**Kick-off: six-axis collaborative robot arm with gripper**

Our customer supplies machine builders, who will put this arm into loading and inspection cells and sell it on under their own guarantee. They need a six-axis arm that works beside people without a fence, together with a two-finger gripper for hollow metal castings. Plan for 4,000 a year.

**Work.** Payload is 5 kg, gripper included. Reach is 850 mm from the base axis to the tool face, with the tool pointing down. Joints must reach 150°/s, and the base and last joints must turn 300° either way. Repeatability is ±0.15 mm. Arm and gripper together weigh no more than 22 kg, so that two fitters can mount them without a hoist.

**Gripper.** It opens at least 75 mm and grips with at least 150 N. It holds parts from outside, or from inside bores of 40 mm and up. It must not drop a part when power fails.

**Safety.** The arm must notice contact with a person and stop; ISO 10218-1 applies. If power fails while it stands still, the tool face may sink no more than 25 mm.

**Surroundings.** 0 to 50 °C, with dust and splashes: IP54 for arm and gripper. The cell cabinet gives 48 V DC, about 200 W in usual work, and 24 V DC for the gripper.

**Interfaces.** Customers' tables have four M8 threads on a 132 mm circle and two 8 mm dowels on a 120 mm circle. The tool face follows ISO 9409-1-50-4-M6, with an eight-pin M8 socket beside it.

**Service.** A machine builder's technician must be able to exchange any one joint on site with hand tools.

**Our shop.** We machine and assemble precision drives. High-pressure casting dies and injection moulds are open only to parts made at least 10,000 times a year. Assembly is by fitters at benches, with no automatic line.

---

**What the stretched arm asks of its shoulder**

The worst case, to within about 1 N m, is the arm level and straight, with the gripper pointing outward. I split the reach into an upper arm of 425 mm and a forearm of 392.25 mm. With the gripper outward, the wrist's own step of 94.65 mm lies across the arm; the tool face is 82.3 mm farther out, and the jaw tips another 190 mm. A 4.1 kg part at the jaw tips then hangs about 1.09 m from the shoulder axis.

With estimated masses the moments are 17 N m from the upper arm with the elbow joint, 15 from the forearm with the first wrist joint, 22 from the other two wrists and 53 from gripper and part: about 107 N m. That number governs the design.

Six equal joints would be simplest to make. A joint strong enough for the shoulder weighs about 3.7 kg, though, and a wrist needs only 1.2 kg. Three large wrist joints would add 7.5 kg and some 62 N m at the shoulder, and break the 22 kg limit. Driving the wrists by belts from the base saves weight up front, but then no joint can be exchanged alone. I take two sizes of self-contained joint: large for base, shoulder and elbow, small for the three wrists. Each size is made 12,000 times a year, which clears the threshold for die-cast A380 housings and moulded polypropylene caps.

**The drive inside each joint**

At 0.9 m, ±0.15 mm is about half an arc minute. A planetary gear with 3 arc minutes of play would let the tool wander 0.8 mm, so I use strain wave gears, size 25 and size 14, each with a crossed roller bearing that also carries the tilting load. The ratio as installed is 101.

At 75% efficiency the shoulder motor must give 107 / (101 × 0.75) = 1.41 N m; the large motor gives 1.5. A plain size 25 gear bears a mean of 108 N m, which the shoulder slightly passes with the wrist tilted about 25°, or with a part whose centre lies more than 25 mm beyond the jaw tips. So the large joint has the high-torque version, of the same size and weight, which bears 140; the motor then sets the limit, at 1.5 × 101 × 0.75 = 114 N m. At peaks 150 N m is allowed. At 180°/s the motor turns at 3,030 rpm.

The wrists are tighter. With the gripper near level and a full load in the jaws, wrist 1 carries up to 14 N m and wrist 2 up to 13, while each gear is rated for a mean of 11 and a peak of 28. The motor could hold it (0.27 × 101 × 0.75 = 20 N m), but the gear should not do so all day. With the tool hanging down the load falls to about 6 N m. A duty limit would miss the brief, and the high-torque version of size 14 bears just 14, with nothing to spare, so the small joint needs the next gear size, 17, whose added weight the shoulder must carry.

Each joint has an optical encoder on the motor and an absolute magnetic one on the output. Contact is sensed from motor current, without a torque sensor. Gear losses can hide roughly a quarter of the joint torque, about 30 N at the tool, so contact limits need careful testing.

**Stopping without power**

A spring-applied disc brake would need a magnet strong enough to pull off its clamping spring. I use a sprung pin that rises into a six-armed steel star on the motor shaft; its spring is so weak that a small solenoid clears it. A rigid star would send the shock into the gear, so the star slips between two dry bronze washers under a disc spring (48 N in the wrists). With the gear's losses helping, and friction from 0.15 to 0.35, a 190 N spring alone would let a large joint slip at anything from 112 to 262 N m. The lower figure hardly passes the shoulder's 107. An arm that slips can hit someone, and pressing this spring flatter hardly adds force. So I pick each large joint's spring by the slip measured after running in, from four of one diameter, 0.55 to 0.7 mm thick, that press with 190 to 370 N. The joint must slip between 200 N m, well above the 114 that the shoulder's motor can hold, and 262, below the 369 that the gear bears for a moment.

A joint turns at most 60 / 101 = 0.6° before an arm is caught. Summed over shoulder, elbow and wrist 1, the tool face sinks about 16 mm before any slip.

**Seams a technician can open**

Joints meet at flat seams. At the upper tube's two ends, twelve M4 socket screws go through an open flange. At the others, ten M4 hexagon screws (eight M3 on the wrists) stand in one face, and keyholes in the other pass over their heads. A twist of 9° or 12° brings the shanks to the slot ends, and a spanner reaches the heads through a gap of 3.7 mm, or 2.8 mm on the wrists. A radial M3 screw enters a notch, sets the axis's zero and stops the keyholes turning back. At 3 N m each M4 clamps with about 3,750 N, so ten hold 10 × 0.15 × 3,750 × 0.051 = 287 N m by friction, against 150 at the motor's peak and up to 262 when the brake slips. That last margin is under a tenth, on assumed friction and preload, so it isn't shown yet: the seam's hold must be measured before release, and stronger screws, tightened harder, taken if it falls short.

A split PTFE ring under a rubber band closes the gap. Behind it are lip seals, with O-rings at the gear faces and a sponge gasket under each cap.

**Tubes and the bend**

The upper tube is 86 mm across with a 5 mm wall, in 6063-T6. Stiffness sets it: 5 kg at full stretch bends it enough to lower the tool about 0.1 mm, where a 60 mm tube of the same wall would give 0.3. Welding would soften the tempered tube, so I bond it over 25 mm laps and pin it. Bending loads the bond most, while a brake slips: 262,000 / (π × 39² × 25) = 2.2 MPa, where a structural epoxy bears over 10.

The hollow elbow bend is needed only 4,000 times a year, too few for a pressure die. It is gravity cast in A356 round a sand core. The 75 mm forearm tube is bonded into it.

**Wires through the middle**

Cables outside the joints would snag people and limit rotation. Power and a twisted RS-485 pair pass through the hollow shafts from board to board. In a large joint they lie free for 125 mm, so a full turn twists them 360 / 0.125 = 2,880° per metre. I estimate that they bear 2,990, so 360° has little to spare; the 300° asked needs 2,400. In the last joint the free length is 99 mm, so 300° is 3,030° per metre, against an estimated 3,950 for its thinner wires. The gripper's cable does run outside, from the coupling, and must be left slack round the wrist. As it can snag people anywhere between coupling and table, ten elastic straps come in the box, to hold it close to the arm all the way to the foot. The model shows it hanging, before they are put on.

**The hand**

Jaws on a straight slide would keep their height but put a sliding guide among dust and chips. I use linked fingers on lined bushes. The price is that the tips advance 14 mm as they close, which the controller must correct.

Air or spur gears would need something extra to hold a part when power fails. A single-start worm between two bronze wheel sectors has a lead angle of 3.6° and locks at rest. With 1.8 N m from the stalled motor and 42% efficiency its thrust is 2π × 1,800 × 0.42 / 3.93 = 1,210 N, half to each wheel. Over the 20.6 mm wheel radius and up to 57 mm of link, that leaves 218 N at the jaws before pivot friction.

A sprung outer link lets the fingers wrap round a part by up to 25°. For bores, two screws a finger lock the jaws parallel. Changing over is a manual job.

**Building it**

The motor cartridge, with the brake's star, is assembled on the bench, where a large joint's slip is run in and measured at the shaft (1.5 to 1.9 N m). It goes in and comes out from the cap side. Gear, output flange, brake pin, board and output encoder follow. Each joint is wired and run alone, and then the arm is built upward from the foot. Caps, slide rings and bands close it, and the gripper goes on last. To exchange a joint, a technician opens its seams and unplugs the wires; for the elbow, the seam between forearm and wrist 1 must be opened too, because the wires are clipped there.

**Against the brief**

- Payload 5 kg: missed as a steady load with the gripper near level, where two wrist gears pass their mean rating; to be tested with the tool down. At full stretch the shoulder has 107 of the 114 N m that its motor can hold, on estimated masses; whether the motor still suffices with heavier wrists has to be worked out.
- Reach 850 mm: met. The geometry gives √(911.9² + 109.15²) = 918 mm with the tool down. At 850 mm the tool face can still be 335 mm above the table.
- Speed 150°/s: designed for 180; to be tested under load.
- Rotation 300°: to be tested. Base and last joint are laid out for 360°, but the wires' life in twist is an estimate, and the gripper's outside cable needs enough slack to follow every joint. Folded beyond about 150°, the elbow can bring the wrist against the arm. The controller stops it at 130°: even with the last joint turned toward the upper tube that leaves 392 × sin 50° − 95 − 38 − 43 = 124 mm, and a hand needs 100. The gripper itself can still be swung against the arm, so contact there is to be tested too.
- Repeatability: to be tested.
- Mass 22 kg: to be worked out again with the larger wrist gears and what grows round them. As modelled it is 18.4 + 0.9 = 19.3 kg, which leaves 2.7 kg. The three wrists together can take only about 0.8 kg of that: at 62 / 7.5 = 8.3 N m a kilogram, more would pass the 1.5 × 101 × 0.75 = 114 N m that the shoulder's motor can hold.
- Opening 75 mm: met, 85 mm. Bores from 40 mm: met, to a depth of 13 mm, where the finger's blade begins; the closed jaws enter a bore of about 23 mm.
- Grip 150 N: met by calculation, 218 N less about 4 × 0.1 × 800 × 2 / 57 = 11 N for friction in a finger's four pivots.
- Part held without power: the worm locks by calculation, as 42% efficiency means a friction angle of 4.9°, against 3.6° of lead; to be tested under vibration.
- Sinking 25 mm: missed by calculation. The star's spacing gives 16 mm from standstill. The shoulder's brake slips at no less than 200 N m, against 107 at rest, but while it catches the arm it can slip another 0.6 × 107 / (200 − 107) = 0.7°, or 11 mm; the gear's losses are already counted in the 200. That makes 27 mm. The star needs more arms: eight would bring this to about 20 mm, to be tested with the slip of elbow and wrist.
- Contact stop and ISO 10218-1: to be tested.
- IP54: to be tested on the arm; missed on the gripper, whose palm has only rubber seals beside the moving knuckles. Each knuckle and its slot need a rubber boot, tested over the full travel.
- 0 to 50 °C, and 200 W: to be tested.
- 48 V and 24 V DC: met, the joints' motors are made for the one and the gripper's for the other.
- Table, tool face and socket: met, with four M8 holes on 132 mm and two 8 mm dowel holes on 120; four M6 on 50 mm, a 63 mm spigot and a 6 mm dowel hole; and eight pins in the M8 socket.
- Joint exchange with hand tools: met in layout; the time is to be tested.

**Next steps**

1. Lay out the small joint round a gear of size 17, and work out the boots for the gripper's knuckles and a brake star with more arms; the model that follows has none of these yet.
2. Hold its release until all three are made and the seams' hold has been measured.

design.py (build123d, millimetres) builds the pieces and their assembly, and ends with product, the parts list, where each made piece names the folder of its shop programs. Its other words: bodies: what moves as one, the first standing still; joins: how the copies of a body hold; joints: a tree, each at 0 in the pose drawn; stops: copies that meet at the end of a range; loops: pins that close a linkage; couples: gears, screws, belts and cables; followers: pushed along until they touch; springs: their two ends; cables: drawn only; order: each copy with the way it comes from, and how far; show: about six seconds of the product at work; stands: false if it is held, hung or bolted down; mounted: what a wall, door or bench holds; yearly: how many are made in a year; spec: the ratings, loads, sizes and flows of such a product; drives: what moves each axis; tools: tool points with their payload; harnesses: wires and cables with their ends, holds and runs, cut to length; tolerances: datums, sizes and fits that matter, by piece. Part 1 of 4:

FILE: design.py
"""Six-axis collaborative arm (5 kg, 850 mm) with a two-finger gripper."""

import math
from collections import defaultdict
from types import SimpleNamespace

from build123d import *


def sin(a):
    return math.sin(math.radians(a))


def cos(a):
    return math.cos(math.radians(a))


def tan(a):
    return math.tan(math.radians(a))


def evenly(count, first=0):
    return [first + 360 * k / count for k in range(count)]


def circle_of(radius, angles):
    return [(radius * cos(a), radius * sin(a)) for a in angles]


# ---------------------------------------------------------------- axes and pose
SHOULDER_HEIGHT, UPPER_ARM, FOREARM = 89.2, 425, 392.25
UPPER_OFFSET, WRIST_OFFSET, WRIST_STEP, TOOL_REACH = 135.85, 109.15, 94.65, 82.3
LEAN, ELBOW_BEND, TOOL_TURN, CLOSED = 40, 49.5, -67, 31
RATIO, EFFICIENCY, SPEED, TRAVEL = 101, 0.75, 180, 360
POSE = (-90, -90 - LEAN, -ELBOW_BEND, 180 - LEAN - ELBOW_BEND, -90, TOOL_TURN)  # each axis from its zero, about which it turns TRAVEL either way
FOOT_HEIGHT, WRIST_PORT_HEIGHT = 20, 48

# ---------------------------------------------------------------- the two joint sizes (large, small)
# A joint's z runs from its output face toward the cap, and its x out of the side port.
JOINT_SIZES = dict(
    name=("Large", "Small"),
    seam_r=(58, 37.5), barrel_r=(58.6, 38), blend=(16, 11),
    port_z=(SHOULDER_HEIGHT - FOOT_HEIGHT, WRIST_PORT_HEIGHT),
    port_x=(UPPER_OFFSET - SHOULDER_HEIGHT + FOOT_HEIGHT, WRIST_STEP - WRIST_PORT_HEIGHT),
    rim_z=(106, 73), slant=(21, 20),
    # the seam: bright rim, keyhole plate, gap for the spanner, the housing's nose, the start of its skin
    bright=(3.5, 2.5), keyhole_t=(4.5, 3.5), nose_z=(8.2, 6.3), skin_z=(9.5, 7.5), nose_r=(56.2, 35.95),
    scarf_gap=(2, 1.2),  # the slide ring's slit, into which it grows when warm
    pilot_r=(46, 27), pilot_h=(4, 4), hub_h=(6, 5), align_angle=(15, 0),
    bolt=(4, 3), link_length=(12, 10), link_r=(51, 31.5), keyhole_d=(8.5, 6.8), twist=(9, 12),
    port_angles=(evenly(12), [a for a in evenly(10) if a % 180]),
    # strain wave gear
    gear_size=(25, 14), gear_r=(55, 35), spline_r=(42.5, 25), pitch_r=(32, 18), race_r=(45, 27), output_seal_r=(46.5, 28),
    spline_z=(11, 8.5), inner_z=(21, 15), outer_z=(22, 17), hat_z=(37, 29.5), shoulder_z=(40, 32),
    gear_bolt_r=(51, 32), gear_bolts=(12, 8), output_bolt_r=(38.5, 22), output_bolts=(16, 8), gear_bolt_length=(25, 20), sunk_z=(3, 2),
    cord=(1, 0.8), spline_ring=(67, 37.5), hat_ring=(94, 57.5),  # its two O-rings: their thickness and bores
    # the casting's inside
    wall=(3.4, 3), rib_r=(3.3, 3), rib_draft=(1, 1.4),
    room_r=(54.2, 34.3), web_z=(44, 36), ledge_z=(45.5, 38), ledge_r=(47, 29.5), sleeve_r=(37.5, 27.8), sleeve_z=(84, 56),
    # motor and shaft
    stator_r=(34, 25), gap_r=(21.5, 15.5), stack_z=(52, 43), stack=(26, 8), lead_angle=(24, 22),
    bearing=("6805", "6802"), journal=(25, 15), bearing_d=(37, 24), bearing_w=(7, 5), inner_ring_d=(28.8, 17.9),
    shaft_bore=(19, 11), shaft_d=(28, 17), collar_r=(16, 10.5), seal_d=(38, 25), seal_w=(5, 4), front_seal_d=(32, 21), front_seal_w=(4, 3),
    key=(3, 2), key_length=(8, 6),  # DIN 6885 A
    tube_d=(17, 10), tube_bore=(14, 8), tube_bearing=("F6703", "F6700"), tube_bearing_d=(23, 15),
    liner_bore=(11.5, 6), liner_bell=(2.5, 1.8),  # the liner of the tube's rear mouth
    # cooling plate, brake, board and encoder bracket
    plate_r=(53.5, 34), plate_rim_r=(46, 27), plate_z=(89, 60), flat_x=(41, 26), rim_gap=(50, 25),
    plate_bolt_r=(39.5, 30.5), plate_angles=(evenly(4, 45), (95, 145, 215, 265)),
    # the brake's clutch: the shaft's tail and its flats, the friction washers, the disc spring (thickness, free and fitted height), a DIN 471 circlip
    tail_d=(23, 14), flats=(21.4, 12.8), washer_d=(35, 24), disc_spring=((0.55, 1.35, 0.85), (0.35, 0.8, 0.5)),
    groove_d=(22, 13.4), circlip_t=(1.2, 1), star_arm=((8, 3.5), (5.5, 3)), hub_screw_angle=(245, 270),
    brake_r=(29, 20), brake_angle=(90, 120), magnet_r=(15, 10.5), clip_r=(21, 14.5), clip_angle=(-90, -120), clip_h=(14, 11), bundle=(3.2, 2.2),
    post_r=(50, 30.5), post_angles=(evenly(4, 45), evenly(3, 60)), post_h=(5, 10), cap_posts=((20, 7, 7, 20), (10, 10, 10)),
    # the board's sockets from J1 on (x, y, turn): the wires come through the axis on one side, and through the port on the other
    plugs=("Micro-Fit", "XH"), power_pins=(("+48V", "GND") * 2, ("+48V", "GND")),
    sockets=({"axis power": (9, -39, 0), "axis data": (-3, -41, 0), "port power": (33, -16, 90), "port data": (36, -24, 90),
              "motor": (34.5, 12, 90), "encoder": (-37, 0, 90), "wrist power": (-15, -39, 0)},
             {"axis power": (-9.5, -22.5, 0), "axis data": (-17, -20.5, 0), "port power": (20.5, -13.5, 90), "port data": (21.2, -20.2, 0),
              "motor": (21, 7, 90), "encoder": (-23.5, -13, 0)}),
    # where the port's wires rise past the board, and the free lengths: through the joint, motor and encoder leads, power and data branches
    fork=((47, -12, 104), (30.5, -8, 74)), through=((149, 144), (116, 113)), leads=((80, 15), (62, 22)), lead_gauge=(16, 22), lead_pitch=(2.1, 1.2),
    branches=({"axis": (29, 30), "port": (41, 24)}, {"axis": (19, 25), "port": (29, 26)}),
    # the cap above its bead, row by row (radius, height on the axis, slant): wall, rounded edge, crown
    cap_rows=([(58.8, 110, 21), (56.2, 120.5, 13.5), (55, 124, 12), (52.8, 127, 11),
               (49.6, 129.2, 10.3), (46, 130.2, 10), (32, 131.4, 10), (18, 132.1, 10), (4, 132.4, 10)],
              [(38.3, 78, 20), (36.6, 95, 3), (35.8, 97.8, 2.6), (34.2, 100, 2.3),
               (31.9, 101.6, 2), (29, 102.4, 2), (20, 103.4, 2), (11, 104, 2), (3, 104.2, 2)]),
    rated=(113, 11), peak=(150, 28),  # N m: what motor and gear both bear steadily, and the controller's limit
    motor_torque=(1.5, 0.27), torque_constant=(0.135, 0.09),  # N m, N m/A
)
LARGE, SMALL = (SimpleNamespace(**{key: pair[k] for key, pair in JOINT_SIZES.items()}) for k in (0, 1))

BOARD_T, BRACKET_T, STAR_T, WASHER_T, END_TURNS, WAVE_T, COLLAR_T = 1.6, 2, 2.5, 1, 3, 0.6, 3
PAD_T, PAD_GAP, POST_BOSS_R, HUB_WALL, HUB_SCREW_Z = 0.5, 0.4, 3.2, 3, 3.5
CAP_WALL, CAP_FLOOR, CAP_GAP, CAP_BAY_R, GASKET_T, GASKET_GAP = 2, 1.8, 0.85, 3.2, 3, 2
SLIDE_T, SLIDE_PLAY, SCARF, BAND_T, BAND_STRETCH = 0.8, 0.3, 45, 2.3, 0.8
ALIGN_Z, ALIGN_LENGTH, ALIGN_SEAT, ALIGN_SEAT_D, ALIGN_FREE, NOTCH_DEPTH = 3.1, 16, 0.2, 6.5, 4.5, 2.6  # a seam's M3 alignment screw
STOCK, DRAFT = 0.5, 1.4  # of the die castings
PIN_D, PIN_STEM, STROKE, SOLENOID, PLUNGER_NOSE = 6, 2, 2.5, (11, 12, 16), 6
# from the cooling plate's floor: the brake pin's head and the end of its hollow; its guide's underside, floor, flange and wall
PIN_HEAD, PIN_HOLLOW, GUIDE_Z, GUIDE_D, BRAKE_SPRING_D, BRAKE_WIRE = (-4.4, 1.1), -0.6, (-5.4, -4.6, 0.9, 4), 8, 3.5, 0.25
SOLENOID_PINS, READER_HOLES = circle_of(4.5, (270, 90, 0, 180)), (-5.5, 5.5)  # two for the coil, two for the frame
PLUNGER_D, PUSH_ROD, POLE_Z, POLE_CONE, COIL_OHMS = 5.5, 2.5, 5, 60, 24
GROMMET_LENGTH, GROMMET_GRIP, FORE_BUNDLE, LINER_LENGTH, LINER_PRESS = 7, 3, 2.6, 3, 0.1
RING_GROOVE = (1.4, 0.75)  # width and depth of an O-ring's groove, by the ring's thickness
SLIP, SEAM_PLAY, RING_PLAY, BOND = 0.04, 0.12, 0.02, 0.06  # on the diameter: the play of a pilot, a seam's pilot and an outer ring; a glue gap
PRESS, PIN_PRESS, RING_PRESS, RIB_PRESS = 0.04, 0.02, 0.01, 0.06  # interference of a tube, pin, inner ring, crush ribs

for j in (LARGE, SMALL):
    j.link_angles = [a for a in j.port_angles if a % 180]  # no spanner reaches the two places in the crotch
    j.link_depth = j.link_length - j.keyhole_t + 1.1
    j.plate_bolts = circle_of(j.plate_bolt_r, j.plate_angles)
    j.front_z = j.spline_z - 1 - j.bearing_w
    j.rear_z = j.plate_z - 2 - j.bearing_w
    j.front_seal_z = j.front_z - 0.5 - j.front_seal_w
    j.key_z = (j.spline_z - 1 + j.inner_z) / 2
    j.clutch_z = j.plate_z + 0.5
    j.star_z = j.clutch_z + WASHER_T
    j.spring_z = j.star_z + STAR_T + WASHER_T
    j.circlip_z = j.spring_z + j.disc_spring[2]
    j.board_z = j.plate_z + 12
    j.board_top = j.board_z + BOARD_T
    j.bracket_z = j.board_top + j.post_h
    j.bracket_top = j.bracket_z + BRACKET_T
    j.tube_end = j.bracket_top + 5
    j.reader_x = -j.magnet_r - 4.5
    j.disc_r = j.brake_r - 4
    j.shaft_span = (j.front_seal_z + 0.8, j.board_z - 0.7)
    j.disc_screw_z = j.shaft_span[1] - 1.7
    j.mouth_z = -j.hub_h - 2
    j.amps = round(j.rated / (RATIO * EFFICIENCY * j.torque_constant), 1)

# ---------------------------------------------------------------- foot, tubes, tool flange
FOOT_R, FOOT_RIM, FOOT_FLOOR, FOOT_BOLT_R, GLAND_Z, GLAND_X = 74.5, 8, 4, 66, 10.5, 57  # four M8 on a 132 circle, two 8 mm dowels
FOOT_BOLTS, FOOT_DOWELS, FOOT_NOTCH, TABLE_WASHER = evenly(4, 45), circle_of(60, (90, 270)), 20, (8.4, 16, 1.6)
TABLE_GRIP = FOOT_RIM + TABLE_WASHER[2]
# in the foot: the screws for earth and screen, and the plug pairs for supply and bus
EARTH_AT, FOOT_PLUGS, FOOT_PLUG_Z = [(12, 32), (12, -32)], {"Micro-Fit 2x2": -22, "JST SM 2": -34}, 9
UPPER_D, UPPER_WALL, UPPER_SEAT, UPPER_FLANGE_T, UPPER_COLLAR, UPPER_LAP = 86, 5, 78, 5, 10, 25
UPPER_PIN_Z, UPPER_BORE = UPPER_COLLAR + UPPER_LAP / 2, 70
UPPER_LENGTH = UPPER_ARM - 2 * LARGE.port_x - 2 * UPPER_COLLAR
FORE_D, FORE_WALL, FORE_SEAT, FORE_SPIGOT, FORE_LAP, TUBE_PIN = 75, 3.5, 69, 74.4, 20, 3
BEND_DROP = LARGE.port_x - (WRIST_OFFSET - WRIST_STEP)  # from the elbow's output face to the forearm's axis
BEND_MOUTH, BEND_SOCKET, BEND_NECK, BEND_WALL, BEND_FLANGE = 62, 83, 5, 4.5, 12
BEND_BEVEL = 0.4  # on both rims of each mouth
BEND_ROWS = ((0, 2 * LARGE.seam_r), (22.5, 110), (45, 101), (67.5, 91), (90, BEND_SOCKET))  # angle round the bend, diameter
ADAPTER_H, ADAPTER_BORE = SMALL.skin_z + 2, 60
FORE_START = BEND_MOUTH - FORE_LAP
FORE_LENGTH = FOREARM - SMALL.port_x - ADAPTER_H - FORE_START
FORE_PINS = (FORE_LAP - 5, FORE_LENGTH - FORE_LAP / 2)  # along the tube
TOOL_LENGTH = TOOL_REACH - WRIST_PORT_HEIGHT
TOOL_SPIGOT, TOOL_RECESS, TOOL_BOLT_R, TOOL_DOWEL, TOOL_STEP = 63, 31.5, 25, 6, 6.5  # ISO 9409-1-50-4-M6
TOOL_BOLTS, TOOL_MOUTH, TOOL_ROOM, SOCKET_Z, SOCKET_X = evenly(4, 45), 7, 22, 16, 36
SPACER_H, SMALL_BOARD_R, SMALL_BOARD_HOLES = 2, 25, circle_of(20.5, (100, 280))

# ---------------------------------------------------------------- gripper: x across the fingers, z toward their tips
GRIP_R, COUPLING_H, COUPLING_FLOOR, COUPLING_SEAT, GRIP_ROOM_R, GRIP_PILOT_R = 37.5, 18, 11, 4.5, 26, 27.5
COUPLING_RECESS = TOOL_SPIGOT + 0.05  # 63 F8, so that spigot and dowel enter together
GUARD_ANGLE, GUARD_Z, GUARD_LENGTH, GRIP_CABLE = -70, 6.5, 32, 4.6
GRIP_BOARD_HOLES = circle_of(22, (15, 195))
GRIP_BOLTS, GRIP_BOLT_Z = [(x, y) for x in (-26.5, 26.5) for y in (-18.5, 18.5)], 28
PALM_T, PALM_TOP, PALM_SLOT, WORM_BORE = 29, 82, 13.4, 24
SLOT_REACH, SLOT_R, SLOT_FLOOR = 19, 3.2, 12.5  # a wheel's slot: from its pivot each way, its corners, where it stops beside the lower bearing
WINDOW_Z = 40  # where its window to the worm begins
PALM_BEVEL, LINK_BEVEL, BEVEL_PAST = 1.5, 0.8, 0.5  # the point of a bevel's cone lies BEVEL_PAST outside the edge
PALM_EDGE = ((GRIP_R, 32), (33, 40), (GRIP_R - 1, 51), (GRIP_R - 1, 61), (15, PALM_TOP + 2))
RAMP, RAMP_R, LAMP_Z = ((GRIP_R, 26), (PALM_T / 2, 38)), 5, 6
PALM_SCREWS = [(-12, -10), (12, 10)]
MOTOR_D, MOTOR_Z, MOTOR_EARS, EAR_Z = 36, (3, 34), (-22, 22), (24, 27)
KNUCKLE_AT, INNER_AT = Vector(30.6, 54.9), Vector(12.7, 61.4)  # the two pivots of a finger in the palm
CRANK_ANGLE, REACH, FINGER_TRAVEL, OVERRUN = -7.4, Vector(37.6, 43), 46, 1.5  # the knuckle and the inner link, wide open; the stop lies OVERRUN beyond
# along the knuckle: the wheel's drive pin, the screw that locks the fingers parallel, the two pivots of the outer link
DRIVE_PIN, LOCK, CRANK, OUTER_END = Vector(14, 0), Vector(22.3, 0), Vector(31.8, 0), REACH.rotate(Axis.Z, -CRANK_ANGLE)
KNUCKLE_R, HUB_R, TAIL_R, WHEEL_T, WRAP, UNLOCKED = 5, 6.5, 4, 8, 25, 11 * 360
LOCK_D, LOCK_LENGTH, LOCK_DOG, LOCK_HOLE = 5, 8, (3.5, 2.75), 3.7  # a lock screw, its plain point (ISO 4753) and the knuckle's hole
STOP_PIN = Vector(13, 0).rotate(Axis.Z, 126)  # from the knuckle's pivot
PIVOT, RUN, KNUCKLE_T, FINGER_T, OUTER_W, INNER_W, EYE_R, AXLE_LENGTH = 4, 0.05, 2.5, 13, 24, 39, 5.5, 26
PIVOT_HEAD, PIVOT_SHOULDER, PIVOT_THREAD, HEAD_PLAY = (6, 2), 6, 3.5, 0.1
BUSH_D, BUSH_L, HUB_BUSH_L, PULL_THREAD = 5.5, 3, 6, (2.5, 5)
OUTER_HEAD, INNER_HEAD = WHEEL_T / 2 + PIVOT_SHOULDER, PALM_T / 2 + 0.15 + BUSH_L + HEAD_PLAY  # where the pivot screws' heads begin
SPRING_WIRE, SPRING_R, SPRING_TURNS, SPRING_PITCH, SPRING_LEG, SPRING_PRELOAD, LEG_HOLE = 1.1, 3.4, 4.75, 1.2, 14, 35, 2
BRIDGE, DIMPLES = (28, 47), [(32, 0), (40, 0)]  # along the inner link
TIP_X, TIP_T, TIP_W, TIP_SPAN, TIP_SCREWS, BLADE_T, BLADE_END = -6.3, 5, 22, (8, 57), (19, 27.5, 36), 7, 44
FACE_PAD_T, BORE_PAD, PAD_SQUEEZE = 1.5, (11, 1.6, 2.8), 0.4  # the pad for bores: length, height at its edges and at its crown
MODULE, TEETH, FLANK, BACKLASH = 1.25, 33, 25, 0.15
SECTOR, FIRST_TOOTH = 5, {"right": 12.9, "left": 13.4}  # the worm's far side is half a tooth on
WHEEL_R, WHEEL_RIM = MODULE * TEETH / 2, MODULE * (TEETH / 2 + 1.8)
SECTOR_T, SECTOR_X, WHEEL_NECK = 10, -7, (126, 206)  # the toothed part's width, where it begins, and its angles at the hub
WORM_R, WORM_LEAD, WORM_SPAN = KNUCKLE_AT.X - WHEEL_R, math.pi * MODULE, (49, 61)
HELIX = math.degrees(math.atan(WORM_LEAD / (2 * math.pi * WORM_R)))
CASTING_H = 67  # the workpiece
WORM_BEARINGS, WORM_JOURNALS, WORM_BEARING_W, WORM_SEAT = (36, 74), (10, 12), 6, 22  # 7900 and 7901, face to face
WORM_HUB_R, WORM_SOCKET, WORM_TURNS, PALM_RELIEF = 7, 47, 5, 20
SHIM_BORE, SHIM_T, DRIVE_SHAFT, DRIVE_HEX, HEX_DEPTH = 17, 0.2, 6, 5, 7.5  # the bearings' shim; the motor's shaft and its end
PALM_SPIGOT = PALM_TOP - WORM_BEARINGS[1] - WORM_BEARING_W - SHIM_T

# ---------------------------------------------------------------- what the plugs carry, from pin 1 on, and where they stand
BUS_NETS, ENCODER_NETS = ("BUS_A", "BUS_B"), ("+3V3", "GND", "CS", "SCK", "MISO", "MOSI")
TOOL_NETS = ("AI2", "AI3", "DI1", "DI0", "+24V", "DO1", "DO0", "GND")
MOTOR_NETS, HALL_NETS = ("MOTOR_U", "MOTOR_V", "MOTOR_W"), ("+3V3", "GND", "HALL_U", "HALL_V", "HALL_W")
GRIP_NETS, GRIP_AMPS = ("24V_IN", "GND", "BUS_A", "BUS_B"), 1.2
TOOL_INLET_X, TOOL_PLUG_X, GRIP_PLUG_R, GRIP_PADS_AT = -19.5, 11, 21.25, circle_of(-7, [GUARD_ANGLE])[0]

# ---------------------------------------------------------------- threads and screws
PITCH = {2: 0.4, 2.5: 0.45, 3: 0.5, 4: 0.7, 5: 0.8, 6: 1, 8: 1.25}
CLEARANCE = {2: 2.4, 2.5: 2.9, 3: 3.4, 4: 4.5, 6: 6.6, 8: 8.5}
HEAD = {2: 3.8, 2.5: 4.5, 3: 5.5, 4: 7, 5: 8.5, 6: 10, 8: 13}
KEY = {2: 1.5, 2.5: 2, 3: 2.5, 4: 3, 5: 4, 6: 5, 8: 6}
THREADS = SimpleNamespace(plate=7, post=6.4, tool=9, board=5.2, gripper=8.2, guard=6.5, motor=6.2, palm=5)  # depths of blind threads
UP = (Align.CENTER, Align.CENTER, Align.MIN)


# ================================================================ features
def corners(points):
    """A profile's (r, z) corners; a third number chamfers that corner."""
    out = []
    for before, here, after in zip(points[-1:] + points[:-1], points, points[1:] + points[:1]):
        for other in (before, after) if len(here) > 2 else ():
            share = here[2] / math.dist(here[:2], other[:2])
            out.append((here[0] + (other[0] - here[0]) * share, here[1] + (other[1] - here[1]) * share))
        if len(here) == 2:
            out.append(here)
    return out


def section(points):
    """The sketch of a round piece's half section, in the XZ plane."""
    return Face(Wire.make_polygon([(r, 0, z) for r, z in corners(list(points))]))


def ring(inner, outer, z0, z1):
    return section([(inner, z0), (outer, z0), (outer, z1), (inner, z1)])


def on_top(points, z):
    return [Pos(x, y, z) for x, y in points]


def underneath(points, z):
    return [Pos(x, y, z) * Rot(180, 0, 0) for x, y in points]


def radial(angle, radius, z):
    return Rot(0, 0, angle) * Pos(radius, 0, z) * Rot(0, 90, 0)


def drill_depth(d, depth, pitch=None):
    return depth + 1.6 * (pitch or PITCH[d])


def drilled(places, d, depth):
    """Blind holes that end in a 140 degree point."""
    tool = Solid.revolve(section([(0, 0), (d / 2, 0), (d / 2, -depth), (0, -depth - d / 2 * tan(20))]), 360, Axis.Z)
    add([at * tool for at in places], mode=Mode.SUBTRACT)


def tapped(places, d, depth, pitch=None):
    core, end = (d - (pitch or PITCH[d])) / 2, drill_depth(d, depth, pitch)
    tool = Solid.revolve(section([(0, 0), (d / 2, 0), (d / 2, -depth), (core, -depth), (core, -end), (0, -end - core * tan(20))]), 360, Axis.Z)
    add([at * tool for at in places], mode=Mode.SUBTRACT)


def bored(places, d, depth):
    """Flat-bottomed or through holes."""
    add([at * Pos(0, 0, -depth) * Solid.make_cylinder(d / 2, depth) for at in places], mode=Mode.SUBTRACT)


def skinned(*stretches):
    """A solid from lofts that follow one another; each begins with the last outline of the one before."""
    sides = [face for wires in stretches for face in Shell.make_loft(wires).faces()]
    return Solid(Shell([Face(stretches[0][0]), *sides, Face(stretches[-1][-1])])).fix()


def slanted(z, slant):
    return Pos(0, 0, z) * Rot(0, -slant, 0)


def oval(r, z, slant):
    """Where a slanted plane cuts a cylinder about z."""
    return Wire([Edge.make_ellipse(r / cos(slant), r, Plane(slanted(z, slant)))])


def port_of(j):
    """The side port's face: where the next joint's output face lies."""
    return Location(Plane((j.port_x, 0, j.port_z), x_dir=(0, 0, 1), z_dir=(1, 0, 0)))


def bar(a, b, r, mode=Mode.ADD):
    """A round-ended bar from a to b, in the open sketch."""
    span = Vector(b) - Vector(a)
    with Locations(Vector(a) + span / 2):
        SlotCenterToCenter(span.length, 2 * r, rotation=math.degrees(math.atan2(span.Y, span.X)), mode=mode)


def inside_corners(sketch):
    """The re-entrant corners of an outline, which a cutter or a die leaves round."""
    face = sketch.face()
    return [v for v in face.vertices() if sum(face.is_inside((v.X + x, v.Y + y)) for x, y in circle_of(0.1, evenly(24, 1))) > 13]


def alignment_place(j):
    """The seat of a seam's alignment screw, from the output flange's face."""
    return radial(j.align_angle, j.seam_r - ALIGN_SEAT, -ALIGN_Z)


def alignment_hole(j, face, seat=True):
    """In the piece that lies against a flange; tapped next to the pilot."""
    at = face * alignment_place(j)
    if seat:
        bored([at * Pos(0, 0, 4)], ALIGN_SEAT_D, 4)
    drilled([at * Pos(0, 0, 1)], CLEARANCE[3], ALIGN_FREE + 1)
    bored([at], 3, j.seam_r - j.pilot_r)


def notch_ends(j):
    return [circle_of(r, [j.align_angle])[0] for r in (j.pilot_r + 2, j.seam_r - ALIGN_SEAT - ALIGN_LENGTH - 0.5)]


def alignment_notch(j):
    """In a flange's pilot. The screw's tip in it sets the axis's zero, and keeps the keyholes from turning back"""
    with BuildSketch(Plane.XY.offset(-j.pilot_h)) as notch:
        bar(*notch_ends(j), (3 + SLIP) / 2)
    extrude(notch.sketch, NOTCH_DEPTH, mode=Mode.SUBTRACT)


def clip_hole(bore, outside, z):
    """For a wire clip inside a spigot, counterbored from outside for its barb"""
    wall = (outside - bore) / 2
    bored([radial(0, outside / 2, z)], 5, wall - BRACKET_T)
    bored([radial(0, outside / 2, z)], 3, wall + 1)


# ================================================================ joint housing
def port_blend(j):
    """The fillet between barrel and port: broad on the flanks, tight in the crotch."""
    rows = []
    for a in evenly(48, 180):
        out, centre = Vector(0, sin(a), cos(a)), Vector(0, 0, j.port_z)
        width = 2 + j.blend * abs(sin(a)) ** 1.5 * (1 - 0.55 * sin(a) ** 6)
        crease = centre + out * j.seam_r
        crease += Vector(math.hypot(math.sqrt(j.barrel_r**2 - crease.Y**2), 0.12 * j.barrel_r * sin(a) ** 4), 0, 0)
        normal = Vector(crease.X, crease.Y).normalized()
        on_port = crease + Vector(width, 0, 0) - out * 0.15
        foot = crease + (out - normal * out.dot(normal)).normalized() * width
        on_barrel = Vector(foot.X, foot.Y).normalized() * (j.barrel_r - 0.15) + Vector(0, 0, foot.Z)
        buried = centre + out * (j.seam_r - 6)
        rows.append((buried + Vector(j.port_x - 1, 0, 0), on_port, (on_port + crease * 2 + on_barrel) / 4, on_barrel, buried - Vector(5, 0, 0)))
    wires = [Wire([Edge.make_spline(list(row), periodic=True, parameters=list(range(49)))]) for row in zip(*rows)]
    return skinned(wires[:2], wires[1:4], wires[3:])


def housing_skin(j):
    """The casting's outside, with stock on the nose and on the port's face."""
    with BuildPart() as skin:
        with Locations((0, 0, j.nose_z - STOCK)):
            Cylinder(j.barrel_r, 2 * j.rim_z, rotation=(0, 0, 180), align=UP)
        add(port_blend(j))
        with BuildSketch(Plane(port_of(j)).offset(STOCK)):
            Circle(j.seam_r)
        extrude(amount=-j.port_x - STOCK)
        split(bisect_by=Plane(slanted(j.rim_z, j.slant)), keep=Keep.BOTTOM)
    return skin.part


def gear_core(j):
    """The room for the gear and the shaft seal, as cast"""
    floor, lip, seat = j.shoulder_z - STOCK, j.shoulder_z + j.seal_w - STOCK, j.seal_d / 2 - STOCK
    with BuildPart() as core:
        revolve(section([(0, 0), (j.gear_r - 0.15, 0), (j.gear_r - 0.15 - floor * tan(DRAFT), floor, 0.8), (seat, floor), (seat - 0.3, lip),
                         (j.shaft_d / 2 + 1.2, lip), (j.shaft_d / 2 + 1, j.web_z + 2), (0, j.web_z + 2)]), Axis.Z)
    return core.part


def room_radius(j, z):
    return j.room_r + (z - j.ledge_z) * tan(1.1)


def sleeve_outline(j, grow):
    """The motor sleeve with its four screw bosses; in the small joint they reach the outer wall."""
    with BuildSketch() as outline:
        Circle(j.sleeve_r + grow)
        if j is LARGE:
            with Locations(*j.plate_bolts):
                Circle(3.5 + grow)
        else:
            for boss, tail in zip(j.plate_bolts, circle_of(j.plate_bolt_r + 4, j.plate_angles)):
                bar(boss, tail, 3.5 + grow)
        fillet(inside_corners(outline), 1.2)
    return outline.face()


def motor_core(j):
    """The room behind the web, as cast: round the motor sleeve and inside it"""
    top, crest, bore = 1.4 * j.rim_z, j.sleeve_z + STOCK, j.stator_r - 0.3
    floor = j.web_z if j is LARGE else j.ledge_z
    ledge = [(j.ledge_r - 2, floor), (j.ledge_r, j.ledge_z)] if j is LARGE else []
    with BuildPart() as core:
        revolve(section([(0, floor), *ledge, (j.room_r, j.ledge_z, 0.5), (room_radius(j, top), top), (0, top)]), Axis.Z)
        loft([Pos(0, 0, z) * sleeve_outline(j, (crest - z) * tan(DRAFT) + toe) for z, toe in ((floor - 0.1, 0.6), (floor + 0.7, 0), (crest, 0))],
             ruled=True, mode=Mode.SUBTRACT)
        revolve(section([(0, j.web_z + 2), (j.seal_d / 2 + 1, j.web_z + 2), (j.seal_d / 2 + 3, j.web_z), (j.stator_r - 1.8, j.web_z, 0.8),
                         (j.stator_r - 1.4, j.stack_z + STOCK), (bore, crest + 1), (0, crest + 1)]), Axis.Z)
        with BuildSketch(Plane(Rot(0, 0, j.lead_angle) * Pos(j.stator_r - 3, 0, j.sleeve_z - 2.5) * Plane.YZ.location)):  # notch for the motor leads
            Polygon((-2.7, -4), (2.7, -4), (3.2, 4), (-3.2, 4), align=None)
        extrude(amount=8)
    return core.part


def port_outline(j, shrink):
    """The port's opening, between the ribs that take its screws."""
    with BuildSketch() as outline:
        Circle(j.seam_r - j.wall - shrink)
        for a in (*j.port_angles, j.align_angle):
            bar(*circle_of(j.pilot_r - STOCK + j.rib_r, [a]), *circle_of(j.seam_r, [a]), j.rib_r + shrink, Mode.SUBTRACT)
        fillet([v for v in outline.vertices() if math.hypot(v.X, v.Y) > j.seam_r - j.wall - shrink - 0.01], 1.5)
    return outline.face()


def port_core(j):
    """The side port's room, as cast: it opens into the barrel beside the motor sleeve, where the wires pass"""
    depth, top = j.port_x - j.seam_r / 2, 1.4 * j.rim_z
    with BuildPart() as core:
        loft([port_of(j) * Pos(0, 0, 1) * port_outline(j, 0), port_of(j) * Pos(0, 0, -depth) * port_outline(j, depth * tan(j.rib_draft))], ruled=True)
        revolve(Rot(0, 0, 180) * section([(0, 0), (j.barrel_r, 0), (j.barrel_r, j.ledge_z), (room_radius(j, j.ledge_z + 2), j.ledge_z + 2),
                                          (room_radius(j, top), top), (0, top)]), Axis.Z, mode=Mode.SUBTRACT)
    return core.part


def gear_bolts(j):
    return circle_of(j.gear_bolt_r, evenly(j.gear_bolts))


def gear_thread(j):
    return j.ledge_z - j.shoulder_z + 2.2 * PITCH[j.bolt]


def make_housing(j):
    with BuildPart() as housing:
        add(housing_skin(j))
        for core in (gear_core, motor_core, port_core):
            add(core(j), mode=Mode.SUBTRACT)
        # output side: seat of the slide ring, gear bore, seal bore
        revolve(section([(0, 0), (j.port_x, 0), (j.port_x, j.skin_z), (j.nose_r, j.skin_z), (j.nose_r, j.nose_z), (0, j.nose_z)]),
                Axis.Z, mode=Mode.SUBTRACT)
        bored(underneath([(0, 0)], 0), 2 * j.gear_r, j.shoulder_z)
        bored(underneath([(0, 0)], j.shoulder_z), j.seal_d, j.seal_w)
        tapped(underneath(gear_bolts(j), j.shoulder_z), j.bolt, gear_thread(j))
        # cap side: the cooling plate's seat, and the stator's bore with its lead-in
        revolve(section([(0, j.stack_z), (j.stator_r, j.stack_z), (j.stator_r, j.sleeve_z, 0.4), (j.plate_bolt_r + 3.9, j.sleeve_z),
                         (j.plate_bolt_r + 3.9, j.sleeve_z + 2), (0, j.sleeve_z + 2)]), Axis.Z, mode=Mode.SUBTRACT)
        tapped(on_top(j.plate_bolts, j.sleeve_z), 3, THREADS.plate)
        # port: face, pilot across the ribs, screw circle
        bored([port_of(j) * Pos(0, 0, 2)], 2 * j.barrel_r, 2)
        bored([port_of(j)], 2 * j.pilot_r, j.pilot_h + 0.5)
        tapped([port_of(j) * at for at in on_top(circle_of(j.link_r, j.port_angles), 0)], j.bolt, j.link_depth)
        alignment_hole(j, port_of(j))
    return housing.part


# ================================================================ cap, gasket, seam rings
def cap_body(j, inset=0.0):
    """The cap's outside with its bead or, with an inset, what lies so far inside it."""
    rows, rim = j.cap_rows, j.rim_z + CAP_GAP
    if inset:
        ways = [Vector(b[0] - a[0], b[1] - a[1]).normalized() for a, b in zip(rows[:1] + rows, rows[1:] + rows[-1:])]
        wires = [oval(r - inset * w.Y, z + inset * w.X, slant) for (r, z, slant), w in zip(rows, ways)]
        skirt = [[oval(rows[0][0] - inset + 0.25, rim - 1, j.slant), wires[0]]]
    else:
        wires = [oval(*row) for row in rows]
        bead = [oval(j.barrel_r + 1.3, rim, j.slant), oval(j.barrel_r + 1.24, rows[0][1] - 0.5, j.slant)]
        skirt = [bead, [bead[1], wires[0]]]
    return skinned(*skirt, wires[:2], wires[1:6], wires[5:])


def cap_seats(j):
    """The tops of the posts on which the cap is screwed."""
    return [Rot(0, 0, a) * Pos(j.post_r, 0, j.bracket_top + h) for a, h in zip(j.post_angles, j.cap_posts)]


def screw_bay(r):
    """The scallop in which a cap screw sits; it opens toward the cap's edge."""
    with BuildPart() as bay:
        for z, flare in ((0, 0), (14, 1)):
            with BuildSketch(Plane.XY.offset(z)):
                bar((0, 0), (12, 0), r + flare)
        loft(ruled=True)
    return bay.part


def cap_outside(j):
    with BuildPart() as outside:
        add(cap_body(j))
        if j is SMALL:  # raised panel on the tall side
            revolve(Rot(0, 0, 160) * section([(35, 63), (38.8, 63), (38.3, 84), (35, 87)]), Axis.Z, 40)
        add([at * Pos(0, 0, CAP_FLOOR) * screw_bay(CAP_BAY_R) for at in cap_seats(j)], mode=Mode.SUBTRACT)
    return outside.part


def cap_inside(j):
    with BuildPart() as inside:
        add(cap_body(j, CAP_WALL))
        # rebate for the gasket
        add(skinned([oval(j.barrel_r + 0.36, j.rim_z - 0.5, j.slant), oval(j.barrel_r + 0.3, j.rim_z + GASKET_GAP / cos(j.slant), j.slant)]))
        add([at * screw_bay(CAP_BAY_R + CAP_FLOOR) for at in cap_seats(j)], mode=Mode.SUBTRACT)
        with Locations(*cap_seats(j)):
            with Locations((0, 0, -6)):
                Cone(3.45, 3.3, 6, align=UP)
            Cone(1.75, 1.7, CAP_FLOOR, align=UP)
    return inside.part


def make_cap(j):
    with BuildPart() as cap:
        add(cap_outside(j))
        add(cap_inside(j), mode=Mode.SUBTRACT)
    return cap.part


def make_gasket(j):
    """Closed-cell EPDM, squeezed by a third."""
    with BuildPart() as gasket:
        with BuildSketch():
            for r, mode in ((j.barrel_r, Mode.ADD), (j.barrel_r - 3.2, Mode.SUBTRACT)):
                Ellipse(r / cos(j.slant), r, mode=mode)
        extrude(amount=GASKET_T)
    return gasket.part


def make_ring(inner, outer, z0, z1):
    with BuildPart() as part:
        revolve(ring(inner, outer, z0, z1), Axis.Z)
    return part.part


def scarf(j):
    return Pos(j.nose_r, 0, (j.bright + j.skin_z) / 2) * Rot(-SCARF, 0, 0)


def make_slide_ring(j):
    """Split on the slant, so that it opens to go round a finished seam; the band covers the cut"""
    with BuildPart() as part:
        revolve(Rot(0, 0, 180) * ring(j.nose_r, j.nose_r + SLIDE_T, j.bright + SLIDE_PLAY, j.skin_z), Axis.Z)
        with Locations(scarf(j)):
            Box(6, 14, j.scarf_gap, mode=Mode.SUBTRACT)
    return part.part


def make_band(j):
    """Moulded under size, so that it closes the split slide ring on both its lands."""
    bore = j.nose_r + SLIDE_T - BAND_STRETCH
    return make_ring(bore, bore + BAND_T, j.bright + SLIDE_PLAY, j.skin_z)


# ================================================================ inside a joint
def keyholes(j):
    """The screw heads pass the round ends; a twist brings their shanks to the far end of the slots."""
    with BuildSketch() as holes:
        for a in j.link_angles:
            shank, head = circle_of(j.link_r, (a, a + j.twist))
            bar(shank, head, CLEARANCE[j.bolt] / 2)
            with Locations(head):
                Circle(j.keyhole_d / 2)
    return holes.sketch


def keyhole_rim(j):
    """From the pilot round the bright rim to the back of the keyhole plate."""
    pilot = j.pilot_r - SEAM_PLAY / 2
    return [(pilot, -j.pilot_h, 0.4), (pilot, 0), (j.seam_r, 0), (j.seam_r, j.bright), (j.nose_r, j.bright), (j.nose_r, j.keyhole_t)]


def output_bolts(j):
    return circle_of(j.output_bolt_r, evenly(j.output_bolts, j.align_angle + 180 / j.output_bolts))


def output_flange_profile(j):
    bore, seat, back = j.tube_d / 2 + 0.5, (j.bearing_d + RING_PLAY) / 2, j.spline_z + 1.5
    return [(bore, -j.hub_h, 0.3), (bore + 3, -j.hub_h, 0.5), (bore + 3, -j.pilot_h), *keyhole_rim(j), (j.spline_r + 1.5, j.keyhole_t),
            (j.spline_r + 1.5, back), (j.spline_r, back, 0.3), (j.spline_r, j.spline_z),
            (j.pitch_r + 0.5, j.spline_z), (j.pitch_r + 0.5, j.spline_z - 1),
            (seat, j.spline_z - 1, 0.4), (seat, j.front_z),
            (j.front_seal_d / 2, j.front_z, 0.3), (j.front_seal_d / 2, j.front_seal_z), (bore, j.front_seal_z)]


def make_output_flange(j):
    with BuildPart() as flange:
        revolve(section(output_flange_profile(j)), Axis.Z)
        extrude(keyholes(j), j.keyhole_t, mode=Mode.SUBTRACT)
        alignment_notch(j)
        bored(underneath(output_bolts(j), -j.pilot_h), HEAD[j.bolt] + 0.5, j.pilot_h + j.sunk_z)
        bored(underneath(output_bolts(j), 0), CLEARANCE[j.bolt], j.spline_z)
    return flange.part


def cable_tube_profile(j):
    bore, r, seat, front = j.tube_bore / 2, (j.tube_d + RING_PRESS) / 2, j.tube_d / 2 + 0.5 + PRESS / 2, j.mouth_z
    return [(bore, front, 0.6), (r + 1.4, front), (r + 1.4, -j.hub_h), (seat, -j.hub_h), (seat, j.front_seal_z - 0.3), (r, j.front_seal_z + 0.5),
            (r, j.tube_end, 0.3), (bore, j.tube_end, 0.4)]


def make_cable_tube(j):
    with BuildPart() as tube:
        revolve(section(cable_tube_profile(j)), Axis.Z)
    return tube.part


def make_tube_liner(j):
    """A slippery bell mouth, over which the wires leave the turning tube for their clip. z = 0 is the tube's end"""
    bore, seat, rim, bell = j.liner_bore / 2, (j.tube_bore + LINER_PRESS) / 2, j.tube_d / 2 - 0.1, j.liner_bell
    with BuildPart() as liner:
        revolve(section([(bore - 0.1, -LINER_LENGTH), (seat, -LINER_LENGTH, 0.3), (seat, 0), (rim, 0), (rim, bell), (bore, bell)]), Axis.Z)
        fillet(liner.edges().group_by(Axis.Z)[-1].sort_by(SortBy.RADIUS)[0], bell - 0.4)
    return liner.part


def motor_shaft_profile(j, stock=0.0):
    """Seat of front seal, bearing and wave generator; seal track; collar and seat of the rotor; rear journal; tail for brake and encoder"""
    (nose, end), bore = j.shaft_span, j.shaft_bore / 2
    journal, body, tail = (j.journal + RING_PRESS) / 2 + stock, j.shaft_d / 2 + stock, (j.tail_d - SLIP) / 2 + stock
    return [(bore, nose), (journal, nose, 0.7 + stock), (journal, j.inner_z), (body, j.inner_z, 0.5 + stock), (body, j.stack_z - COLLAR_T),
            (j.collar_r, j.stack_z - COLLAR_T), (j.collar_r, j.stack_z), (body, j.stack_z), (body, j.rear_z, 0.4 + stock),
            (journal, j.rear_z), (journal, j.clutch_z), (tail, j.clutch_z), (tail, end, 0.4 + stock), (bore, end)]


def circlip_groove(j):
    """Root radius, from, to."""
    return j.groove_d / 2, j.circlip_z - 0.1, j.circlip_z + j.circlip_t


def key_seat(j):
    """The floor of the wave generator's keyway."""
    return radial(0, j.journal / 2 - 0.6 * j.key, j.key_z)


def make_key(j):
    with BuildPart() as key:
        with BuildSketch():
            SlotOverall(j.key_length, j.key)
        extrude(amount=j.key)
    return key.part


def make_motor_shaft(j):
    root, z0, z1 = circlip_groove(j)
    with BuildPart() as shaft:
        revolve(Rot(0, 0, 90) * section(motor_shaft_profile(j)), Axis.Z)
        revolve(ring(root, j.journal, z0, z1), Axis.Z, mode=Mode.SUBTRACT)
        add(key_seat(j) * make_key(j), mode=Mode.SUBTRACT)
        with Locations((0, 0, j.clutch_z)), PolarLocations(j.flats / 2 + 2, 2):  # the flats that drive the friction washers
            Box(4, j.tail_d, j.board_z - j.clutch_z, align=UP, mode=Mode.SUBTRACT)
    return shaft.part


def cooling_plate_profile(j):
    seat, lip, pilot, top = (j.bearing_d + RING_PLAY) / 2, j.rear_z + j.bearing_w + WAVE_T, j.stator_r - SLIP / 2, j.board_z
    return [(seat, j.rear_z, 0.4), (seat + 2.5, j.rear_z), (seat + 2.5, j.sleeve_z - 1.5), (pilot, j.sleeve_z - 1.5, 0.3), (pilot, j.sleeve_z),
            (j.plate_r, j.sleeve_z), (j.plate_r, top), (j.plate_rim_r, top),
            (j.plate_rim_r, j.plate_z), (seat - 2.5, j.plate_z), (seat - 2.5, lip), (seat, lip)]


def make_cooling_plate(j):
    """Closes the motor, holds the rear bearing and the brake pin's guide, and carries the board on the bosses of its rim"""
    posts = circle_of(j.post_r, j.post_angles)
    with BuildPart() as plate:
        revolve(section(cooling_plate_profile(j)), Axis.Z)
        with BuildSketch(Plane.XY.offset(j.board_z)):  # the thermal pad's room
            Circle(j.plate_r + 1)
            with Locations(*posts):
                Circle(POST_BOSS_R, mode=Mode.SUBTRACT)
        extrude(amount=-PAD_GAP, mode=Mode.SUBTRACT)
        with Locations((j.flat_x, 0, j.plate_z)):  # the wires' way
            Box(30, 120, 40, align=(Align.MIN, Align.CENTER, Align.CENTER), mode=Mode.SUBTRACT)
            Box(j.flat_x, j.rim_gap, j.board_z - j.plate_z, align=UP, mode=Mode.SUBTRACT)  # the rim ends square on both sides of it
        if j is SMALL:
            bored(on_top(j.plate_bolts, j.board_z), 9, j.board_z - j.plate_z)
        bored(on_top(j.plate_bolts, j.plate_z), CLEARANCE[3], 8)
        bored(on_top(circle_of(j.brake_r, [j.brake_angle]), j.plate_z), GUIDE_D, 8)
        tapped(on_top(posts, j.board_z), 3, THREADS.post)
    return plate.part


def star_outline(j):
    hub, tip, (root, end) = j.washer_d / 2, j.brake_r - PIN_STEM / 2 - 0.4, j.star_arm
    with BuildSketch() as star:
        Circle(hub)
        with PolarLocations(0, 6):
            Polygon((hub - 1, -root / 2), (tip, -end / 2), (tip, end / 2), (hub - 1, root / 2), align=None)
        fillet(inside_corners(star), 2.5)
        fillet([v for v in star.vertices() if math.hypot(v.X, v.Y) > tip], 0.8)
    return star.sketch


def make_brake_star(j):
    """Once the pin has caught an arm, it slips between two dry bronze washers under the disc spring. A large joint's
    spring (190 N or more) is picked so that this is at 200 to 262 N m; a small one's (48 N) lets it slip at 19 to 44, with the gear's losses
    and any friction from 0.15 to 0.35. Both are over the rated torque, and under the 369 and 54 that the gears bear for a moment"""
    with BuildPart() as star:
        extrude(star_outline(j), STAR_T)
        Hole(j.tail_d / 2 + 0.1)
    return star.part


def make_friction_washer(j):
    """Keyed on the shaft's two flats"""
    with BuildPart() as washer:
        Cylinder(j.washer_d / 2, WASHER_T, align=UP)
        with BuildSketch():
            Circle(j.tail_d / 2 + 0.05)
            Rectangle(j.flats + 0.1, j.washer_d, mode=Mode.INTERSECT)
        extrude(amount=WASHER_T, mode=Mode.SUBTRACT)
    return washer.part


def brake_guide_profile():
    (bottom, floor, _, top), spigot = GUIDE_Z, (GUIDE_D + PRESS) / 2
    return [(0.75, bottom), (spigot, bottom, 0.3), (spigot, 0), (GUIDE_D / 2 + 1, 0), (GUIDE_D / 2 + 1, top),
            (PIN_D / 2, top, 0.3), (PIN_D / 2, floor), (0.75, floor)]


def make_brake_guide():
    """A vented cup for the pin and its spring. Outside the star's path its wall rises, and backs the set pin where it is struck"""
    with BuildPart() as guide:
        revolve(section(brake_guide_profile()), Axis.Z)
        with Locations((-PIN_STEM / 2, 0, GUIDE_Z[2])):
            Box(GUIDE_D, 2 * GUIDE_D, GUIDE_D, align=(Align.MAX, Align.CENTER, Align.MIN), mode=Mode.SUBTRACT)
    return guide.part


def brake_pin_profile(stock=0.0):
    """With the solenoid on and the pin clear of the star. The plunger only butts on the stem, and takes no side load"""
    (low, high), head, hollow = PIN_HEAD, (PIN_D - 1.5 * SLIP) / 2 + stock, BRAKE_SPRING_D / 2 + 0.15
    top = LARGE.board_top - PLUNGER_NOSE - LARGE.plate_z
    return [(0, PIN_HOLLOW), (hollow, PIN_HOLLOW), (hollow, low), (head, low, 0.3 + stock), (head, high, 0.2 + stock),
            (PIN_STEM / 2, high), (PIN_STEM / 2, top, 0.3), (0, top)]


def make_brake_pin():
    with BuildPart() as pin:
        revolve(section(brake_pin_profile()), Axis.Z)
    return pin.part


def make_brake_spring():
    """Sets the pin with 0.33 N, eight times the weight of pin and plunger, and bears on the solenoid with 0.75"""
    return make_ring(BRAKE_SPRING_D / 2 - BRAKE_WIRE, BRAKE_SPRING_D / 2, 0, PIN_HOLLOW - GUIDE_Z[1])


def bracket_outline(j):
    with BuildSketch() as outline:
        Circle(j.tube_bearing_d / 2 + 4.5)
        for end in circle_of(j.post_r - 0.8, j.post_angles):
            bar((0, 0), end, 4.3)
        bar((0, 0), *circle_of(j.clip_r, [j.clip_angle]), 4.5)
        with Locations((j.reader_x / 2 - 2, 0)):
            RectangleRounded(4 - j.reader_x, 19, 2)
    return outline.sketch


def bracket_holes(j):
    """Diameter and places: posts, wire clip, the reader's threads, the tube's bearing."""
    return [(3.2, circle_of(j.post_r, j.post_angles)), (3, circle_of(j.clip_r, [j.clip_angle])),
            (2, [(j.reader_x, y) for y in READER_HOLES]), (j.tube_bearing_d, [(0, 0)])]


def make_encoder_bracket(j):
    with BuildPart() as bracket:
        extrude(bracket_outline(j), BRACKET_T)
        for d, points in bracket_holes(j):
            bored(on_top(points, BRACKET_T), d, BRACKET_T)
    return bracket.part


def brake_place(j, z=0):
    return Rot(0, 0, j.brake_angle) * Pos(j.brake_r, 0, z)


def make_drive_board(j):
    with BuildPart() as board:
        with BuildSketch():
            Circle(j.plate_r)
            with Locations((j.flat_x + 15, 0)):
                Rectangle(30, 120, mode=Mode.SUBTRACT)
            Circle(j.tube_d / 2 + 1, mode=Mode.SUBTRACT)
            with Locations(*circle_of(j.post_r, j.post_angles)):
                Circle(1.6, mode=Mode.SUBTRACT)
            with Locations(brake_place(j)):
                Circle(2.5, mode=Mode.SUBTRACT)
                with Locations(*SOLENOID_PINS):
                    Circle(0.55, mode=Mode.SUBTRACT)
        extrude(amount=BOARD_T)
    return board.part


def make_thermal_pad(j):
    """Insulates the board from the cooling plate's rim, and leads the bridge's heat into it"""
    with BuildPart() as pad:
        with BuildSketch():
            Circle(j.plate_r)
            Circle(j.plate_rim_r - 1.5, mode=Mode.SUBTRACT)
            with Locations((j.plate_rim_r * cos(35) + 15, 0)):
                Rectangle(30, 120, mode=Mode.SUBTRACT)
            with Locations(*[Rot(0, 0, a) * Pos(j.post_r + 5, 0) for a in j.post_angles]):
                SlotCenterToCenter(10, 2 * POST_BOSS_R + 0.3, mode=Mode.SUBTRACT)
        extrude(amount=PAD_T)
    return pad.part


# ---------------------------------------------------------------- a joint's bought parts
# Teeth, balls and rollers are left out, and seals and springs are drawn as fitted
def ring_groove(j, bore, z):
    """In a face of the gear at z, between its grease and its screws. The gear's maker seals the faces inside it."""
    r, (wide, deep) = (bore + j.cord) / 2, (j.cord * share for share in RING_GROOVE)
    revolve(ring(r - wide / 2, r + wide / 2, z - deep, z + deep), Axis.Z, mode=Mode.SUBTRACT)


def make_o_ring(j, bore):
    with BuildPart() as o_ring:
        Torus((bore + j.cord) / 2, j.cord / 2)
    return o_ring.part


def make_flexspline(j):
    r = j.pitch_r
    with BuildPart() as hat:
        revolve(section([(r - 0.9, j.spline_z + 0.5), (r - 0.05, j.spline_z + 0.5),
                         (r - 0.05, j.inner_z), (r - 0.4, j.inner_z + 1), (r - 0.4, j.hat_z + 0.5),
                         (j.race_r + 1, j.hat_z + 0.5), (j.race_r + 1, j.hat_z),
                         (j.gear_r - SLIP / 2, j.hat_z), (j.gear_r - SLIP / 2, j.shoulder_z, 0.4),
                         (j.race_r + 1, j.shoulder_z), (j.race_r + 1, j.hat_z + 1), (r - 0.9, j.hat_z + 1)]), Axis.Z)
        bored(on_top(gear_bolts(j), j.shoulder_z), CLEARANCE[j.bolt], 5)
        ring_groove(j, j.hat_ring, j.shoulder_z)
    return hat.part

def make_circular_spline(j):
    r = j.spline_r - SLIP / 2
    with BuildPart() as spline:
        revolve(section([(j.pitch_r, j.spline_z), (r, j.spline_z, 0.4), (r, j.inner_z), (j.pitch_r, j.inner_z)]), Axis.Z)
        bored(on_top(output_bolts(j), j.inner_z), CLEARANCE[j.bolt], 12)
        ring_groove(j, j.spline_ring, j.spline_z)
    return spline.part


def make_wave_generator(j):
    """Keyed to the shaft, and held against its shoulder by the front bearing."""
    bore = (j.journal + RING_PRESS + RING_PLAY) / 2
    with BuildPart() as cam:
        revolve(ring(bore, j.pitch_r - 0.95, j.spline_z + 0.5, j.inner_z), Axis.Z)
        revolve(ring(bore, j.inner_ring_d / 2, j.spline_z - 1, j.spline_z + 0.5), Axis.Z)
        revolve(ring(0.76 * j.pitch_r, 0.88 * j.pitch_r, j.spline_z, j.spline_z + 1.5), Axis.Z, mode=Mode.SUBTRACT)  # its thin ball bearing
        with Locations(key_seat(j)):
            Box(j.inner_z, j.key + RING_PLAY, j.key + 0.2, align=UP, mode=Mode.SUBTRACT)
    return cam.part


def make_roller_inner_ring(j):
    with BuildPart() as inner:
        revolve(section([(j.pitch_r + 0.7, j.inner_z), (j.spline_r, j.inner_z), (j.spline_r, j.outer_z + 3.5), (j.race_r - 0.03, j.outer_z + 3.5),
                         (j.race_r - 0.03, j.hat_z - 0.5), (j.pitch_r + 0.7, j.hat_z - 0.5)]), Axis.Z)
        bored(underneath(output_bolts(j), j.inner_z), j.bolt, 9)
    return inner.part


def make_roller_outer_ring(j):
    r = j.gear_r - SLIP / 2
    with BuildPart() as outer:
        revolve(section([(j.output_seal_r, j.outer_z), (r, j.outer_z), (r, j.hat_z), (j.race_r, j.hat_z),
                         (j.race_r, j.outer_z + 3), (j.output_seal_r, j.outer_z + 3)]), Axis.Z)
        bored(on_top(gear_bolts(j), j.hat_z), CLEARANCE[j.bolt], 20)
    return outer.part


def make_lip_seal(bore, outside, width):
    r, wall = bore / 2, (outside - bore) / 8
    with BuildPart() as seal:
        revolve(section([(r, 0), (r + wall, 0), (r + 2 * wall, width - 1), (r + 3 * wall, width - 1), (r + 3 * wall, 0), (outside / 2, 0),
                         (outside / 2, width), (r + wall, width), (r, 1)]), Axis.Z)
    return seal.part


def make_stator(j):
    with BuildPart() as stator:
        revolve(ring(j.gap_r, j.stator_r - BOND / 2, j.stack_z, j.stack_z + j.stack), Axis.Z)
        revolve(section([(j.gap_r + 0.7, j.stack_z - END_TURNS, 1), (j.stator_r - 2.2, j.stack_z - END_TURNS, 1),
                         (j.stator_r - 2.2, j.stack_z + j.stack + END_TURNS), (j.gap_r + 0.7, j.stack_z + j.stack + END_TURNS, 1)]), Axis.Z)
    return stator.part


def make_rotor(j):
    return make_ring((j.shaft_d + BOND) / 2, j.gap_r - 0.5, j.stack_z, j.stack_z + j.stack)


def make_disc_spring(j):
    (thick, _, high), inner, outer = j.disc_spring, j.tail_d / 2 + 0.15, j.washer_d / 2 - 0.2
    with BuildPart() as spring:
        revolve(section([(inner, high - thick), (outer - 0.3, 0), (outer, 0), (outer, thick), (inner + 0.3, high), (inner, high)]), Axis.Z)
    return spring.part


def make_circlip(j):
    with BuildPart() as clip:
        revolve(Rot(0, 0, 10) * ring(j.groove_d / 2, 0.63 * j.groove_d, 0, j.circlip_t), Axis.Z, 340)
    return clip.part


def make_code_disc(j):
    """Its hub stands on the circlip, and a set screw holds it on a flat of the shaft."""
    bore, hub, seat, face, top = j.tail_d / 2, j.flats / 2 + HUB_WALL, j.circlip_z + j.circlip_t, j.board_z - 3.7, j.shaft_span[1]
    with BuildPart() as disc:
        revolve(section([(bore, seat), (hub, seat), (hub, face - 0.8), (j.disc_r, face - 0.8), (j.disc_r, face),
                         (hub, face), (hub, top), (bore, top)]), Axis.Z)
        bored([radial(0, hub, j.disc_screw_z)], 2, HUB_WALL)
    return disc.part


def make_magnet_ring(j):
    """z = 0 is the bracket's top. Its hub has a set screw, so that bracket and board come off."""
    bore, hub = (j.tube_d + SLIP) / 2, j.tube_d / 2 + HUB_WALL
    with BuildPart() as magnet:
        revolve(section([(bore, 1.2), (j.magnet_r, 1.2), (j.magnet_r, 2.4), (hub, 2.4), (hub, 5.3, 0.3), (bore, 5.3)]), Axis.Z)
        bored([radial(0, hub, HUB_SCREW_Z)], 2, HUB_WALL + 1)
    return magnet.part


def make_optical_reader():
    with BuildPart() as chip:
        Box(3.4, 4, 1.7, align=UP)
    return chip.part


def make_outer_ring(inner_ring, outside, width):
    """A ball bearing's outer ring with its shields."""
    shield, land = inner_ring / 2 + 0.05, outside / 2 - (outside - inner_ring) / 4.3
    with BuildPart() as part:
        revolve(section([(shield, 0.3), (land, 0.3), (land, 0), (outside / 2, 0), (outside / 2, width),
                         (land, width), (land, width - 0.3), (shield, width - 0.3)]), Axis.Z)
    return part.part


def make_flanged_outer_ring(j):
    inner, outer = j.tube_d / 2 + 1.05, (j.tube_bearing_d - SLIP) / 2
    with BuildPart() as part:
        revolve(section([(inner, -3.2), (outer, -3.2), (outer, 0), (outer + 0.75, 0), (outer + 0.75, 0.8), (inner, 0.8)]), Axis.Z)
    return part.part


def make_magnetic_reader():
    with BuildPart() as reader:
        Box(8, 16, 4, align=UP)
        Box(8, 6, 5.5, align=UP)
        bored(on_top([(0, y) for y in READER_HOLES], 4), CLEARANCE[2], 4)
    return reader.part


def pole_face(r):
    """The cone in which plunger and pole meet, from the push rod out to r."""
    return [(PUSH_ROD / 2, POLE_Z), (r, POLE_Z + (r - PUSH_ROD / 2) / tan(POLE_CONE / 2))]


def make_solenoid():
    """Open frame, standing on the board on four solder pins. Its 6 V coil gets 12 V for 0.1 s, and then pushes across the full gap
    with 1 N cold and 0.6 hot; closed, it holds with 2.5 N hot on half that."""
    bore = PLUNGER_D / 2 + RUN
    with BuildPart() as frame:
        Box(*SOLENOID, align=UP)
        with Locations((0, 0, 1.2)):
            Box(SOLENOID[0], SOLENOID[1] - 2.4, SOLENOID[2] - 2.4, align=UP, mode=Mode.SUBTRACT)
            Cylinder(4.6, SOLENOID[2] - 2.4, align=UP)
        with Locations(*on_top(SOLENOID_PINS, -3)):
            Cylinder(0.5, 3, align=UP)
        revolve(section([(0, POLE_Z), *pole_face(bore), (bore, SOLENOID[2]), (0, SOLENOID[2])]), Axis.Z, mode=Mode.SUBTRACT)
        Hole(PUSH_ROD / 2 + RUN)
    return frame.part


def make_plunger():
    """Iron, with a brass push rod whose head stops it under the frame."""
    top = SOLENOID[2] + 1
    with BuildPart() as plunger:
        revolve(section([(0, -PLUNGER_NOSE), (2, -PLUNGER_NOSE), (2, -STROKE), (PUSH_ROD / 2, -STROKE),
                         *pole_face(PLUNGER_D / 2), (PLUNGER_D / 2, top), (0, top)]), Axis.Z)
    return plunger.part


def make_grommet(j, bundle):
    """Slit rubber bush that grips the wires at the very end of the cable tube, and opens toward their twisting stretch. z = 0 is the tube's mouth."""
    r, grip = j.tube_bore / 2 + 0.15, GROMMET_GRIP / 2
    with BuildPart() as grommet:
        revolve(section([(bundle / 2, -grip, 0.5), (r + 1.2, -grip, 0.5), (r + 1.2, 0), (r, 0), (r, GROMMET_LENGTH, 0.6),
                         (r - 1.2, GROMMET_LENGTH), (bundle / 2, grip)]), Axis.Z)
    return grommet.part
